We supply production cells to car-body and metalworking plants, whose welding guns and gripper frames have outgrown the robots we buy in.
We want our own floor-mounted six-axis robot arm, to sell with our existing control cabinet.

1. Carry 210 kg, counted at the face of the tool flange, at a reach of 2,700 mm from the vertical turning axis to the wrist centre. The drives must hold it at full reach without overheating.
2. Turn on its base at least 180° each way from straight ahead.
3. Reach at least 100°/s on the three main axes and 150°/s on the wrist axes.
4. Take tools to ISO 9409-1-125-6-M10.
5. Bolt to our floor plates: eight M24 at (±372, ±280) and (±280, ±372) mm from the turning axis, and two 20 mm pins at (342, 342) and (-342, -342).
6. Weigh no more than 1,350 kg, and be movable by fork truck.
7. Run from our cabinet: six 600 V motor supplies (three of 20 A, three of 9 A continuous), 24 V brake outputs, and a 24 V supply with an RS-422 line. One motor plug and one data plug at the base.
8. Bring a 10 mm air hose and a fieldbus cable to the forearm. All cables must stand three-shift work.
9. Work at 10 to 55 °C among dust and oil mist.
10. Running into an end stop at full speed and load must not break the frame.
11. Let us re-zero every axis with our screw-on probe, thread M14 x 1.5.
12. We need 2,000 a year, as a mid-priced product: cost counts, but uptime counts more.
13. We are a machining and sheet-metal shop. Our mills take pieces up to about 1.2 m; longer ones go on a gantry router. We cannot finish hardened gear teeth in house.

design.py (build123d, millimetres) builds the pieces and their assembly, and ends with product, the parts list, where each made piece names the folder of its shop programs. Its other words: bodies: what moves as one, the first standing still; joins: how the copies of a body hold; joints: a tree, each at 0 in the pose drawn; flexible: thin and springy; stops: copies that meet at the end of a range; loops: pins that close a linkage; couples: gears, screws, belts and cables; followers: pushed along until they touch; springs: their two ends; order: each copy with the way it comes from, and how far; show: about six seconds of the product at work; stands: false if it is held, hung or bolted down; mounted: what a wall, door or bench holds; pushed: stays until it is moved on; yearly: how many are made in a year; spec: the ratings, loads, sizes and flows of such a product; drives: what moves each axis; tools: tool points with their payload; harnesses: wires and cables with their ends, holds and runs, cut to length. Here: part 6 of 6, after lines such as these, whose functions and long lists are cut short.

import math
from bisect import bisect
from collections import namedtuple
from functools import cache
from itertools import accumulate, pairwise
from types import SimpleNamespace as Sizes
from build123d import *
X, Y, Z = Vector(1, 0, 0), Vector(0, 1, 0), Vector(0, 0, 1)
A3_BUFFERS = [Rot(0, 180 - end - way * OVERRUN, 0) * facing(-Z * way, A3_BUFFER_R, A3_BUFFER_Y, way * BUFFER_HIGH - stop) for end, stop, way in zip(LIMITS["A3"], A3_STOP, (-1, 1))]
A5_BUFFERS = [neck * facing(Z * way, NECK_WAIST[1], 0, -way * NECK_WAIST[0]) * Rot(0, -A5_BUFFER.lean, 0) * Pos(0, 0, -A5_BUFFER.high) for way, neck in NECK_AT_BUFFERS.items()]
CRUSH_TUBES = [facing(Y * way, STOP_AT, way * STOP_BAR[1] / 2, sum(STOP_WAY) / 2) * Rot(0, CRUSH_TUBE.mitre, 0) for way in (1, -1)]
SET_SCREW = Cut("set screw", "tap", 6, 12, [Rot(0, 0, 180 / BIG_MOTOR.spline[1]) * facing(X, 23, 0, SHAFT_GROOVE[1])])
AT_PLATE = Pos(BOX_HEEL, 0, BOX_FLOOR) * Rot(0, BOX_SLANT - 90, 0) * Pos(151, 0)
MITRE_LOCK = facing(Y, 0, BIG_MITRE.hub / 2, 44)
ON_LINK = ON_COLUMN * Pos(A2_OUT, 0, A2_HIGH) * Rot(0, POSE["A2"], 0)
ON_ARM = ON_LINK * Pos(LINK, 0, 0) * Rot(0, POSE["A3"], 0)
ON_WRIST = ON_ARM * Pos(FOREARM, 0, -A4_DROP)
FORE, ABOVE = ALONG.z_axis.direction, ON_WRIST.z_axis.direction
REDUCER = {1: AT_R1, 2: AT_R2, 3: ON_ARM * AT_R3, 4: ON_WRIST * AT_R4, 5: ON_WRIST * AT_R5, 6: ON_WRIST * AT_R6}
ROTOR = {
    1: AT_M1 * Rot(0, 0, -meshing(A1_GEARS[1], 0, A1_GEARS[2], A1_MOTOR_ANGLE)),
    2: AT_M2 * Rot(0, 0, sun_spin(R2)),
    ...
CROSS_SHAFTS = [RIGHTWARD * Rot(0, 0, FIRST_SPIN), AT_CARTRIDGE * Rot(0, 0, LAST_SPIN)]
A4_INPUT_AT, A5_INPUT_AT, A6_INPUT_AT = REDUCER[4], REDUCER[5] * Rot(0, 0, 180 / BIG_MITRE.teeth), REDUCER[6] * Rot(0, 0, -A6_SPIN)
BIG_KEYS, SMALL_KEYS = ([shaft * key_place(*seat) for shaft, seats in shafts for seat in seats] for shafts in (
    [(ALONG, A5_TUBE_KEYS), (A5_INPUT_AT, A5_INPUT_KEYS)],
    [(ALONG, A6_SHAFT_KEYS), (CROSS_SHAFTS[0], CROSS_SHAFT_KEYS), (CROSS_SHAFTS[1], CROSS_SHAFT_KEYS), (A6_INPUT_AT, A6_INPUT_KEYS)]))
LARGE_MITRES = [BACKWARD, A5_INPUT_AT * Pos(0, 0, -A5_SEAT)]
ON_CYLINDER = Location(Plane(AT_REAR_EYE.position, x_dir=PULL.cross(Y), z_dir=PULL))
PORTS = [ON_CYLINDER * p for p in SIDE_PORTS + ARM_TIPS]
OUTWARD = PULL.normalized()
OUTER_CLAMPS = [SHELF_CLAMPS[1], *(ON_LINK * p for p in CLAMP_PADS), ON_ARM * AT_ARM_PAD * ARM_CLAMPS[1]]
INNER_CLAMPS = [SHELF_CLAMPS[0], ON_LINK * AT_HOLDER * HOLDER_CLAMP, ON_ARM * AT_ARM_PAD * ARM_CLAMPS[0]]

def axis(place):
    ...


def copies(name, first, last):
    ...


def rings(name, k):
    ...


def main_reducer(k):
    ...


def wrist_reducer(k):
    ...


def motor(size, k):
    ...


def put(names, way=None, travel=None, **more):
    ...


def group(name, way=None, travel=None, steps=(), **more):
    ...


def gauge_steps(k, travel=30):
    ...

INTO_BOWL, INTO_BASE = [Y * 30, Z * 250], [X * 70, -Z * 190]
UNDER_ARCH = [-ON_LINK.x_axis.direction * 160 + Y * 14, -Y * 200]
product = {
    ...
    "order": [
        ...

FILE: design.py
        *group("trailing stop", Z, 100, steps=[
            put(["Trailing stop-1"]),
            *(put([f"{name}-{k}"], axis(place), 15) for name in ("Crush tube", "Striker plate", "A1 buffer") for k, place in enumerate(CRUSH_TUBES, 1)),
        ]),
        put(["Tower cover-1"], Z, 20),
        put([*copies("Tower washer", 1, 4)], Z, 10),
        put([*copies("Tower screw", 1, 4)], Z, 25),
        put(["Reference piece-1"], Z, 20),
        put(["A1 face ring-1", "A1 drain ring-1"], Z, 240),
        *group("column", Z, 260, steps=[
            put(["Column-1"]),
            put(["Large dowel-2"], -Y, 20),
            put(["Cable tube seal-1"], -Z, 100),
            *group("A1 reducer", -Z, 100, steps=[
                put([*main_reducer(1), "A1 centre gear-1", *copies("A1 centre bearing", 1, 2)]),
                put(["A1 O-ring-1"], in_place="opened"),
            ]),
            put([*copies("A1 ring screw", 1, 14)], -Z, 110),
            put(["Stop dog-1"], -Z, 60),
            put([*copies("Stop dog screw", 1, 4)], -Z, 130),
            put([*copies("Oil plug", 1, 2), *copies("Tie mount", 3, 4)], Z, 20),
            put([*copies("Tie mount screw", 3, 4)], Z, 20),
            *gauge_steps(1, 340),
            *gauge_steps(2, 110),
        ]),
        put([*copies("A1 carrier screw", 1, 18)], -Z, 70),
        put(["Cable liner-1"], Z, 300),
        put(["Large motor ring-1"], Z, 450),
        *group("A1 motor", Z, 450, steps=[
            put([*motor("Large", 1)]),
            put(["A1 pinion-1"], -Z, 40),
            put(["A1 pinion screw-1"], -Z, 60),
        ]),
        put([*copies("Large motor screw", 1, 4)], Z, 300),
        *group("link arm", -Y, 120, steps=[
            put(["Link arm-1"]),
            *group("A2 reducer", Y, 70, steps=[
                put([*main_reducer(2)]),
                put(["A2 O-ring-1"], in_place="opened"),
                put(["A2 face ring-1"], Y, 20),
            ]),
            put([*copies("A2 case screw", 1, 24)], Y, 70),
            *group("A3 reducer", Y, 70, steps=[
                put([*main_reducer(3)]),
                put(["A3 O-ring-1"], in_place="opened"),
                put(["A3 face ring-1"], Y, 20),
            ]),
            put([*copies("A3 case screw", 1, 20)], Y, 60),
            put([*copies("Oil plug", 3, 6)], -Y, 20),
            put([*copies("Stop buffer", 1, 2)], -ON_LINK.x_axis.direction, 14),
            put(["Reference piece-2"], Y, 20),
            *gauge_steps(3),
            *group("balancer", axis(ON_LINK), 150, steps=[
                put(["Cylinder barrel-1"]),
                put(["Cylinder bottom-1"], -OUTWARD, 10),
                put(["Breather-1"], -ON_CYLINDER.x_axis.direction, 10),
                put(["Head lock nut-1"], OUTWARD, 85),
                put(["Barrel back-up ring-1"], in_place="opened"),
                put(["Barrel O-ring-1"], in_place="opened"),
                *group("rod and head", OUTWARD, 260, steps=[
                    put(["Cylinder head-1"]),
                    put(["Rod seal-1"], in_place="opened"),  # folded, and let open in its groove
                    put(["Rod bush-1"], OUTWARD, 30),
                    put(["Rod wiper-1"], OUTWARD, 10),
                    put(["Piston rod-1"], OUTWARD, 310),
                    put(["Back-up ring-1"], in_place="opened"),
                    put(["Piston O-ring-1"], in_place="opened"),
                    put(["Piston-1"], -OUTWARD, 40),
                    put(["Piston seal-1"], in_place="opened"),
                    put(["Bellows-1"], OUTWARD, 230),
                ]),
                put(["Balancer eye-1"], -OUTWARD, 30),
                put(["Balancer eye-2"], OUTWARD, 30),
                put([*rings("Eye bearing", 1)], -Y, 50),
                put([*rings("Eye bearing", 2)], -Y, 50),
                put([*copies("Accumulator", 1, 2)], -OUTWARD, 15),
                put(["Pressure gauge-1", "Gauge dial-1"], -Y, 20),
                put(["Bursting disc-1"], -Y, 20),
                put(["Filling valve-1"], Y, 20),
                put(["Bleed valve-1"], axis(PORTS[3]), 20),
                put(["Riser plug-1"], axis(PORTS[4]), 20),
                put(["Thrust ring-1"], Y, 15),
                put(["Thrust ring-2"], -Y, 15),
            ]),
            put(["Balancer pin-2"], -Y, 130),
        ]),
        put([*copies("A2 carrier screw", 1, 15)], Y, 80),
        put(["Large motor ring-2"], Y, 200),
        *group("A2 motor", Y, 200, steps=[
            put([*motor("Large", 2)]),
            put(["A2 pinion-1"], -Y, 40),
            put(["Pinion set screw-1"], axis(ROTOR[2] * SET_SCREW.places[0]), 10),
        ]),
        put([*copies("Large motor screw", 5, 8)], Y, 300),
        *group("forearm", Y, 120, steps=[
            put(["Forearm-1"]),
            put(["Large dowel-3"], -Y, 20),
            put(["A3 pinion seal-1"], -Y, 30),
            put([*rings("A3 pinion bearing", 1)], -Y, 30),
            put(["Stop buffer-3"], axis(ON_ARM * A3_BUFFERS[0]), 14),
            put(["Stop buffer-4"], axis(ON_ARM * A3_BUFFERS[1]), 14),
            put(["Reference piece-3"], -Y, 20),
        ]),
        put([*copies("A3 carrier washer", 1, 12)], Y, 260),
        put([*copies("A3 carrier screw", 1, 12)], Y, 260),
        *group("A3 motor", Y, 360, steps=[
            put([*motor("Large", 3)]),
            put(["A3 pinion-1"], -Y, 40),
            put(["Pinion set screw-2"], axis(ROTOR[3] * SET_SCREW.places[0]), 10),
        ]),
        put([*copies("Large motor screw", 9, 12)], Y, 300),
        *group("wrist", FORE, 340, steps=[  # closed on the bench; it hangs on the hoist until the wrist screws are in
            put(["Wrist gearbox-1"]),
            put([*copies("Wrist pinion seal", 1, 2)], FORE, 90),
            *group("upper pinion", FORE, 130, steps=[
                put(["A4 pinion-1"]),
                put([*rings("Wrist pinion bearing", 2)], -FORE, 80),
                put([*rings("Wrist pinion bearing", 1)], -FORE, 80),
                put(["Pinion circlip-1"], in_place="opened"),
            ]),
            *group("lower pinion", FORE, 130, steps=[
                put(["A5 pinion-1"]),
                put([*rings("Wrist pinion bearing", 4)], -FORE, 80),
                put([*rings("Wrist pinion bearing", 3)], -FORE, 80),
                put(["Pinion circlip-2"], in_place="opened"),
            ]),
            put(["Wrist oil plug-1"], Y, 15),
            put(["Wrist drain plug-1"], -ABOVE, 15),
            put(["Small motor ring-1"], -FORE, 40),
            put([*motor("Small", 3)], -FORE, 40),
            put([*copies("Small motor screw", 9, 12)], -FORE, 240),
            *group("coupling", FORE, 90, steps=[
                put(["A6 coupling-1"]),
                put(["Coupling pin-1"], Y, 30),
            ]),
            put(["Small dowel-3"], FORE, 15),
            put(["Small dowel-4"], -FORE, 15),
            *group("neck", FORE, 80, steps=[
                put(["Neck-1"]),
                put(["Wrist oil plug-3"], ABOVE, 15),
                put(["Wrist oil plug-4"], -ABOVE, 15),
                *group("neck shafts", -FORE, 240, steps=[
                    put(["A5 tube-1"]),
                    put([*rings("Sleeve bearing", 1)], -FORE, 170),
                    put(["Sleeve circlip-1"], -FORE, 160),
                    put(["Neck sleeve-1"], FORE, 220),
                    put([*rings("Sleeve bearing", 2)], FORE, 40),
                    put(["Large shim-1"], FORE, 40),
                    put(["Large key-3"], Y, 10),
                    put(["Large key-4"], -Y, 10),
                    put(["Large mitre gear-1"], FORE, 50),
                    put(["Mitre set screw-1"], axis(LARGE_MITRES[0] * MITRE_LOCK), 10),
                    *group("inner shaft", FORE, 400, steps=[
                        put(["A6 shaft-1"]),
                        put([*rings("A6 shaft bearing", 1)], FORE, 30),
                        put(["Small shim-1"], FORE, 30),
                        put(["Parallel key-1"], Y, 10),
                        put(["Small mitre gear-1"], FORE, 30),
                        put(["Gear circlip-1"], in_place="opened"),
                    ]),
                ]),
                *group("A4 reducer", -FORE, 170, steps=[
                    put([*wrist_reducer(4)]),
                    put([*rings("Tube rear bearing", 1)], -FORE, 15),
                    put(["A4 wheel-1"], -FORE, 25),
                    put(["A4 wheel circlip-1"], in_place="opened"),
                    put(["Small dowel-1", "A4 face ring-1"], FORE, 15),
                ]),
                put([*copies("Neck screw", 1, 4)], path=[FORE * 45, (REDUCER[4] * Rot(0, 0, 60)).x_axis.direction * 120]),
                put([*copies("Neck screw", 5, 8)], path=[FORE * 45, (REDUCER[4] * Rot(0, 0, 180)).x_axis.direction * 120]),
                put([*copies("Neck screw", 9, 12)], path=[FORE * 45, (REDUCER[4] * Rot(0, 0, 300)).x_axis.direction * 120]),
                put(["Wheel circlip-2"], -FORE, 30),
                put(["Large key-1"], Y, 10),
                put(["Large key-2"], -Y, 10),
                put(["A5 wheel-1"], -FORE, 45),
                put(["Wheel circlip-1"], -FORE, 30),
            ]),
            put([*copies("Gearbox screw", 1, 4)], -FORE, 100),
        ]),
        put([*copies("Wrist screw", 1, 20)], FORE, 185),
        *group("swing body", FORE, 220, steps=[
            put(["Swing body-1"]),
            put([*rings("A5 support bearing", 1)], Y, 190),
            put(["Trunnion seal-1"], Y, 180),
            *(put([f"A5 buffer-{k}"], axis(ON_WRIST * place), 25) for k, place in enumerate(A5_BUFFERS, 1)),
        ]),
        put(["Wrist oil plug-2"], Y, 15),
        put(["Wrist oil plug-5"], ABOVE, 15),
        put(["Wrist oil plug-6"], -ABOVE, 15),
        *group("trunnion", -Y, 110, steps=[
            put(["Trunnion-1"]),
            put([*rings("Cross shaft bearing", 1)], Y, 20),
            put([*rings("Cross shaft bearing", 2)], -Y, 20),
            put(["Cross shaft-1"], -Y, 80),
            put(["Small shim-2"], Y, 30),
            put([*copies("Parallel key", 2, 3)], CROSS_SHAFTS[0].x_axis.direction, 10),
            put(["Small mitre gear-2"], Y, 30),
            put(["Gear circlip-2"], in_place="opened"),
        ]),
        put([*copies("Trunnion screw", 1, 6)], -Y, 70),
        put(["Idler pin-1"], -Y, 50),
        put([*copies("Idler screw", 1, 2)], -Y, 50),
        *group("cartridge", -Y, 110, steps=[
            put(["Bearing cartridge-1"]),
            put([*rings("Cross shaft bearing", 3)], Y, 20),
            put([*rings("Cross shaft bearing", 4)], -Y, 20),
            put(["Cross shaft-2"], -Y, 80),
            put(["Small shim-3"], Y, 30),
            put([*copies("Parallel key", 4, 5)], CROSS_SHAFTS[1].x_axis.direction, 10),
            put(["Small mitre gear-3"], Y, 30),
            put(["Gear circlip-3"], in_place="opened"),
        ]),
        put([*copies("Cartridge screw", 1, 4)], -Y, 40),
        put(["First side gear-1", "Last side gear-1"], -Y, 30),
        *group("idler", -Y, 30, steps=[
            put(["Idler gear-1"]),
            put([*rings("Idler bearing", 1)], Y, 15),
            put([*rings("Idler bearing", 2)], -Y, 15),
        ]),
        put([*copies("Gear circlip", 5, 7)], in_place="opened"),
        put(["Oval cover-1"], -Y, 20),
        put([*copies("Oval cover screw", 1, 8)], -Y, 40),
        *group("A5 reducer", Y, 90, steps=[
            put([*wrist_reducer(5)]),
            put(["A5 O-ring-1"], in_place="opened"),
            put(["Large shim-2"], -Y, 35),
            put(["Large key-5"], path=[axis(BIG_KEYS[4]) * 3.75, -Y * 30]),
            put(["Large key-6"], path=[axis(BIG_KEYS[5]) * 3.75, -Y * 30]),
            put(["Large mitre gear-2"], -Y, 35),
            put(["Mitre set screw-2"], axis(LARGE_MITRES[1] * MITRE_LOCK), 10),
            put([*copies("A5 dowel", 1, 3), "A5 face ring-1"], -Y, 25),
        ]),
        put([*copies("A5 carrier screw", 1, 12), *copies("A5 case screw", 1, 16)], Y, 90),
        put(["A5 cover-1"], Y, 10),
        put([*copies("A5 cover screw", 1, 6)], Y, 20),
        *group("A6 reducer", FORE, 50, steps=[
            put([*wrist_reducer(6)]),
            put(["Small dowel-2"], FORE, 15),
            put(["A6 O-ring-1"], in_place="opened"),
            put(["Small shim-4"], -FORE, 30),
            put(["Parallel key-6"], A6_INPUT_AT.x_axis.direction, 10),
            put(["Small mitre gear-4"], -FORE, 30),
            put(["Gear circlip-4"], in_place="opened"),
        ]),
        put([*copies("A6 case screw", 1, 12)], FORE, 50),
        put(["Tool flange-1"], FORE, 20),
        put([*copies("Flange screw", 1, 12)], FORE, 40),
        put([*copies("Gauge holder", 1, 2)], Y, 20),
        put([*copies("Gauge holder screw", 1, 4)], Y, 20),
        *(step for k in (4, 5, 6) for step in gauge_steps(k, 70)),
        *group("upper shaft", -FORE, 960, steps=[
            put(["Connecting shaft-1"]),
            put(["Shaft end-1"], -FORE, 15),
            put(["Shaft end-3"], FORE, 15),
        ]),
        *group("lower shaft", -FORE, 960, steps=[
            put(["Connecting shaft-2"]),
            put(["Shaft end-2"], -FORE, 15),
            put(["Shaft end-4"], FORE, 15),
        ]),
        put([*motor("Small", 1)], -FORE, 40),
        put([*motor("Small", 2)], -FORE, 40),
        put([*copies("Small motor screw", 1, 8)], -FORE, 240),
        put(["Balancer pin-1"], -Y, 130),
        put(["Pivot set screw-1"], Z, 40),
        put(["Pivot washer-1", "Pin plate-1"], -Y, 10),
        put([*copies("Pin screw", 1, 2), *copies("Pin plate screw", 1, 4)], -Y, 25),
        *group("frame", -X, 20, steps=[
            put(["Box frame-1"]),
            put([*copies("Hood nut", 1, 2)], -Y, 5),
            put([*copies("Hood nut", 3, 4)], Y, 5),
        ]),
        put([*copies("Box screw", 1, 4), "Base earth stud-1"], -X, 20),
        put(["Earth nut-2"], -X, 25),
        put(["Column bracket-1", "Resolver plate-1"], -Y, 20),
        put([*copies("Column bracket screw", 1, 2), *copies("Resolver plate screw", 1, 4)], -Y, 25),
        put(["Entry strip-1", "Resolver gasket-1"], -Y, 10),
        put(["Forearm bracket-1"], ABOVE, 20),
        put([*copies("Forearm bracket screw", 1, 2)], ABOVE, 20),
        put([*copies("Tie mount", 1, 2)], Y, 10),
        put([*copies("Tie mount screw", 1, 2)], Y, 20),
        put(["Wide clamp half-1"], -Z, 10),
        put(["Wide clamp half-5"], axis(OUTER_CLAMPS[0]), 10),
        put(["Wide clamp half-6"], axis(OUTER_CLAMPS[1]), 10),
        put(["Wide clamp half-7"], axis(OUTER_CLAMPS[2]), 10),
        put(["Wide clamp half-8"], axis(OUTER_CLAMPS[3]), 10),
        put(["Narrow clamp half-1"], axis(INNER_CLAMPS[0]), 10),
        *group("hose holder", path=[-Y * 12, -ON_LINK.x_axis.direction * 140, -Y * 200], steps=[
            put(["Hose holder-1"]),
            put(["Narrow clamp half-2"], -Y, 10),
        ]),
        put([*copies("Hose holder screw", 1, 2)], -Y, 200),
        put(["Narrow clamp half-3"], axis(INNER_CLAMPS[2]), 10),
        put(["Narrow clamp half-5"], path=[-Y * 30, *UNDER_ARCH]),
        put([*copies("Clamp screw", 9, 10)], path=[-Y * 77, *UNDER_ARCH]),
        *group("hatch", Y, 30, steps=[
            put(["Hatch cover-1"]),
            put(["Power gland-1", "Signal gland-1"], Y, 15),
            put(["Power gland nut-1", "Signal gland nut-1"], -Y, 15),
        ]),
        put([*copies("Hatch screw", 1, 4)], Y, 20),
        put(["Core clamp insert-1"], -Z, 30),
        put(["Wide clamp half-9"], path=INTO_BASE),
        put(["Wide clamp half-3"], path=INTO_BASE),
        put(["Small clamp insert-1"], -Z, 30),
        put(["Wide clamp half-11"], path=INTO_BASE),
        put([*copies("Stacked clamp screw", 1, 2)], -Z, 142),
        *group("bowl clamp", path=INTO_BOWL, steps=[
            put(["Wide clamp half-2"]),
            *(put([name], Y, 30) for name in ("Large clamp insert-1", "Wide clamp half-10", "Wide clamp half-4", "Small clamp insert-2", "Wide clamp half-12")),
            put([*copies("Stacked clamp screw", 3, 4)], Y, 142),
        ]),
        put(["Wide clamp half-13"], axis(OUTER_CLAMPS[0]), 10),
        put([*copies("Clamp screw", 1, 2)], axis(OUTER_CLAMPS[0]), 85),
        put(["Wide clamp half-14"], axis(OUTER_CLAMPS[1]), 10),
        put([*copies("Clamp screw", 3, 4)], axis(OUTER_CLAMPS[1]), 85),
        put(["Wide clamp half-15"], axis(OUTER_CLAMPS[2]), 10),
        put([*copies("Clamp screw", 5, 6)], axis(OUTER_CLAMPS[2]), 85),
        put(["Wide clamp half-16"], axis(OUTER_CLAMPS[3]), 10),
        put([*copies("Forearm clamp screw", 1, 2)], axis(OUTER_CLAMPS[3]), 85),
        put(["Narrow clamp half-6"], axis(INNER_CLAMPS[2]), 10),
        put([*copies("Clamp screw", 11, 12)], axis(INNER_CLAMPS[2]), 85),
        *group("resolver box", -Y, 60, steps=[
            put(["Resolver box-1"]),
            put(["Probe socket-1", "Blank plug-1"], -X, 15),
            put(["Resolver board-1"], Y, 50),
            put([*copies("Board screw", 1, 5)], Y, 50),
        ]),
        put([*copies("Resolver box screw", 1, 4)], -Y, 60),
        put(["Narrow clamp half-4"], axis(INNER_CLAMPS[0]), 10),
        put([*copies("Clamp screw", 7, 8)], axis(INNER_CLAMPS[0]), 85),
        *group("connector box", -X, 220, steps=[
            put(["Connector plate-1"]),
            put([*copies("Hood nut", 5, 6)], -Y, 5),
            put([*copies("Hood nut", 7, 8)], Y, 5),
            put([*copies("Socket nut", 1, 4)], -axis(AT_PLATE), 5),
            put(["Motor socket-1", *copies("Signal socket", 1, 2), "Air coupling-1", "Earth stud-1"], axis(AT_PLATE), 30),
            put([*copies("Socket screw", 1, 4)], axis(AT_PLATE), 15),
            put([*copies("Panel nut", 1, 3), "Earth nut-1"], -axis(AT_PLATE), 30),
            put(["Box hood-1"], Z, 300),
            put([*copies("Hood screw", 7, 8)], -Y, 15),
        ]),
        put([*copies("Hood screw", 3, 4)], -Y, 15),
        put(["Earth nut-3"], path=[-axis(AT_PLATE) * 36, Y * 150]),
        put(["Earth nut-4"], path=[-X * 40, Y * 110]),
        put(["Box side-1"], Y, 20),
        put([*copies("Hood screw", 1, 2), *copies("Hood screw", 5, 6)], Y, 15),
    ],
    "show": [
        {"move": {"A1": -50, "A2": 62, "A3": -14, "A5": 63}, "seconds": 1.5},
        {"move": {"A1": -50, "A2": 35, "A3": -20, "A5": 96, "A6": 90}, "seconds": 0.8},
        {"move": {"A1": 45, "A2": 72, "A3": -52, "A4": 90, "A5": -50, "A6": -180}, "seconds": 2},
        {"move": {"A1": 0, "A2": 0, "A3": 0, "A4": 0, "A5": 0, "A6": 0}, "seconds": 1.7},
    ],
    "stands": False,
    "mounted": ["Base-1"],
    "spec": {"grams": 1070000, "mates": [["Tool flange-1", "PCD 125"]]},
}
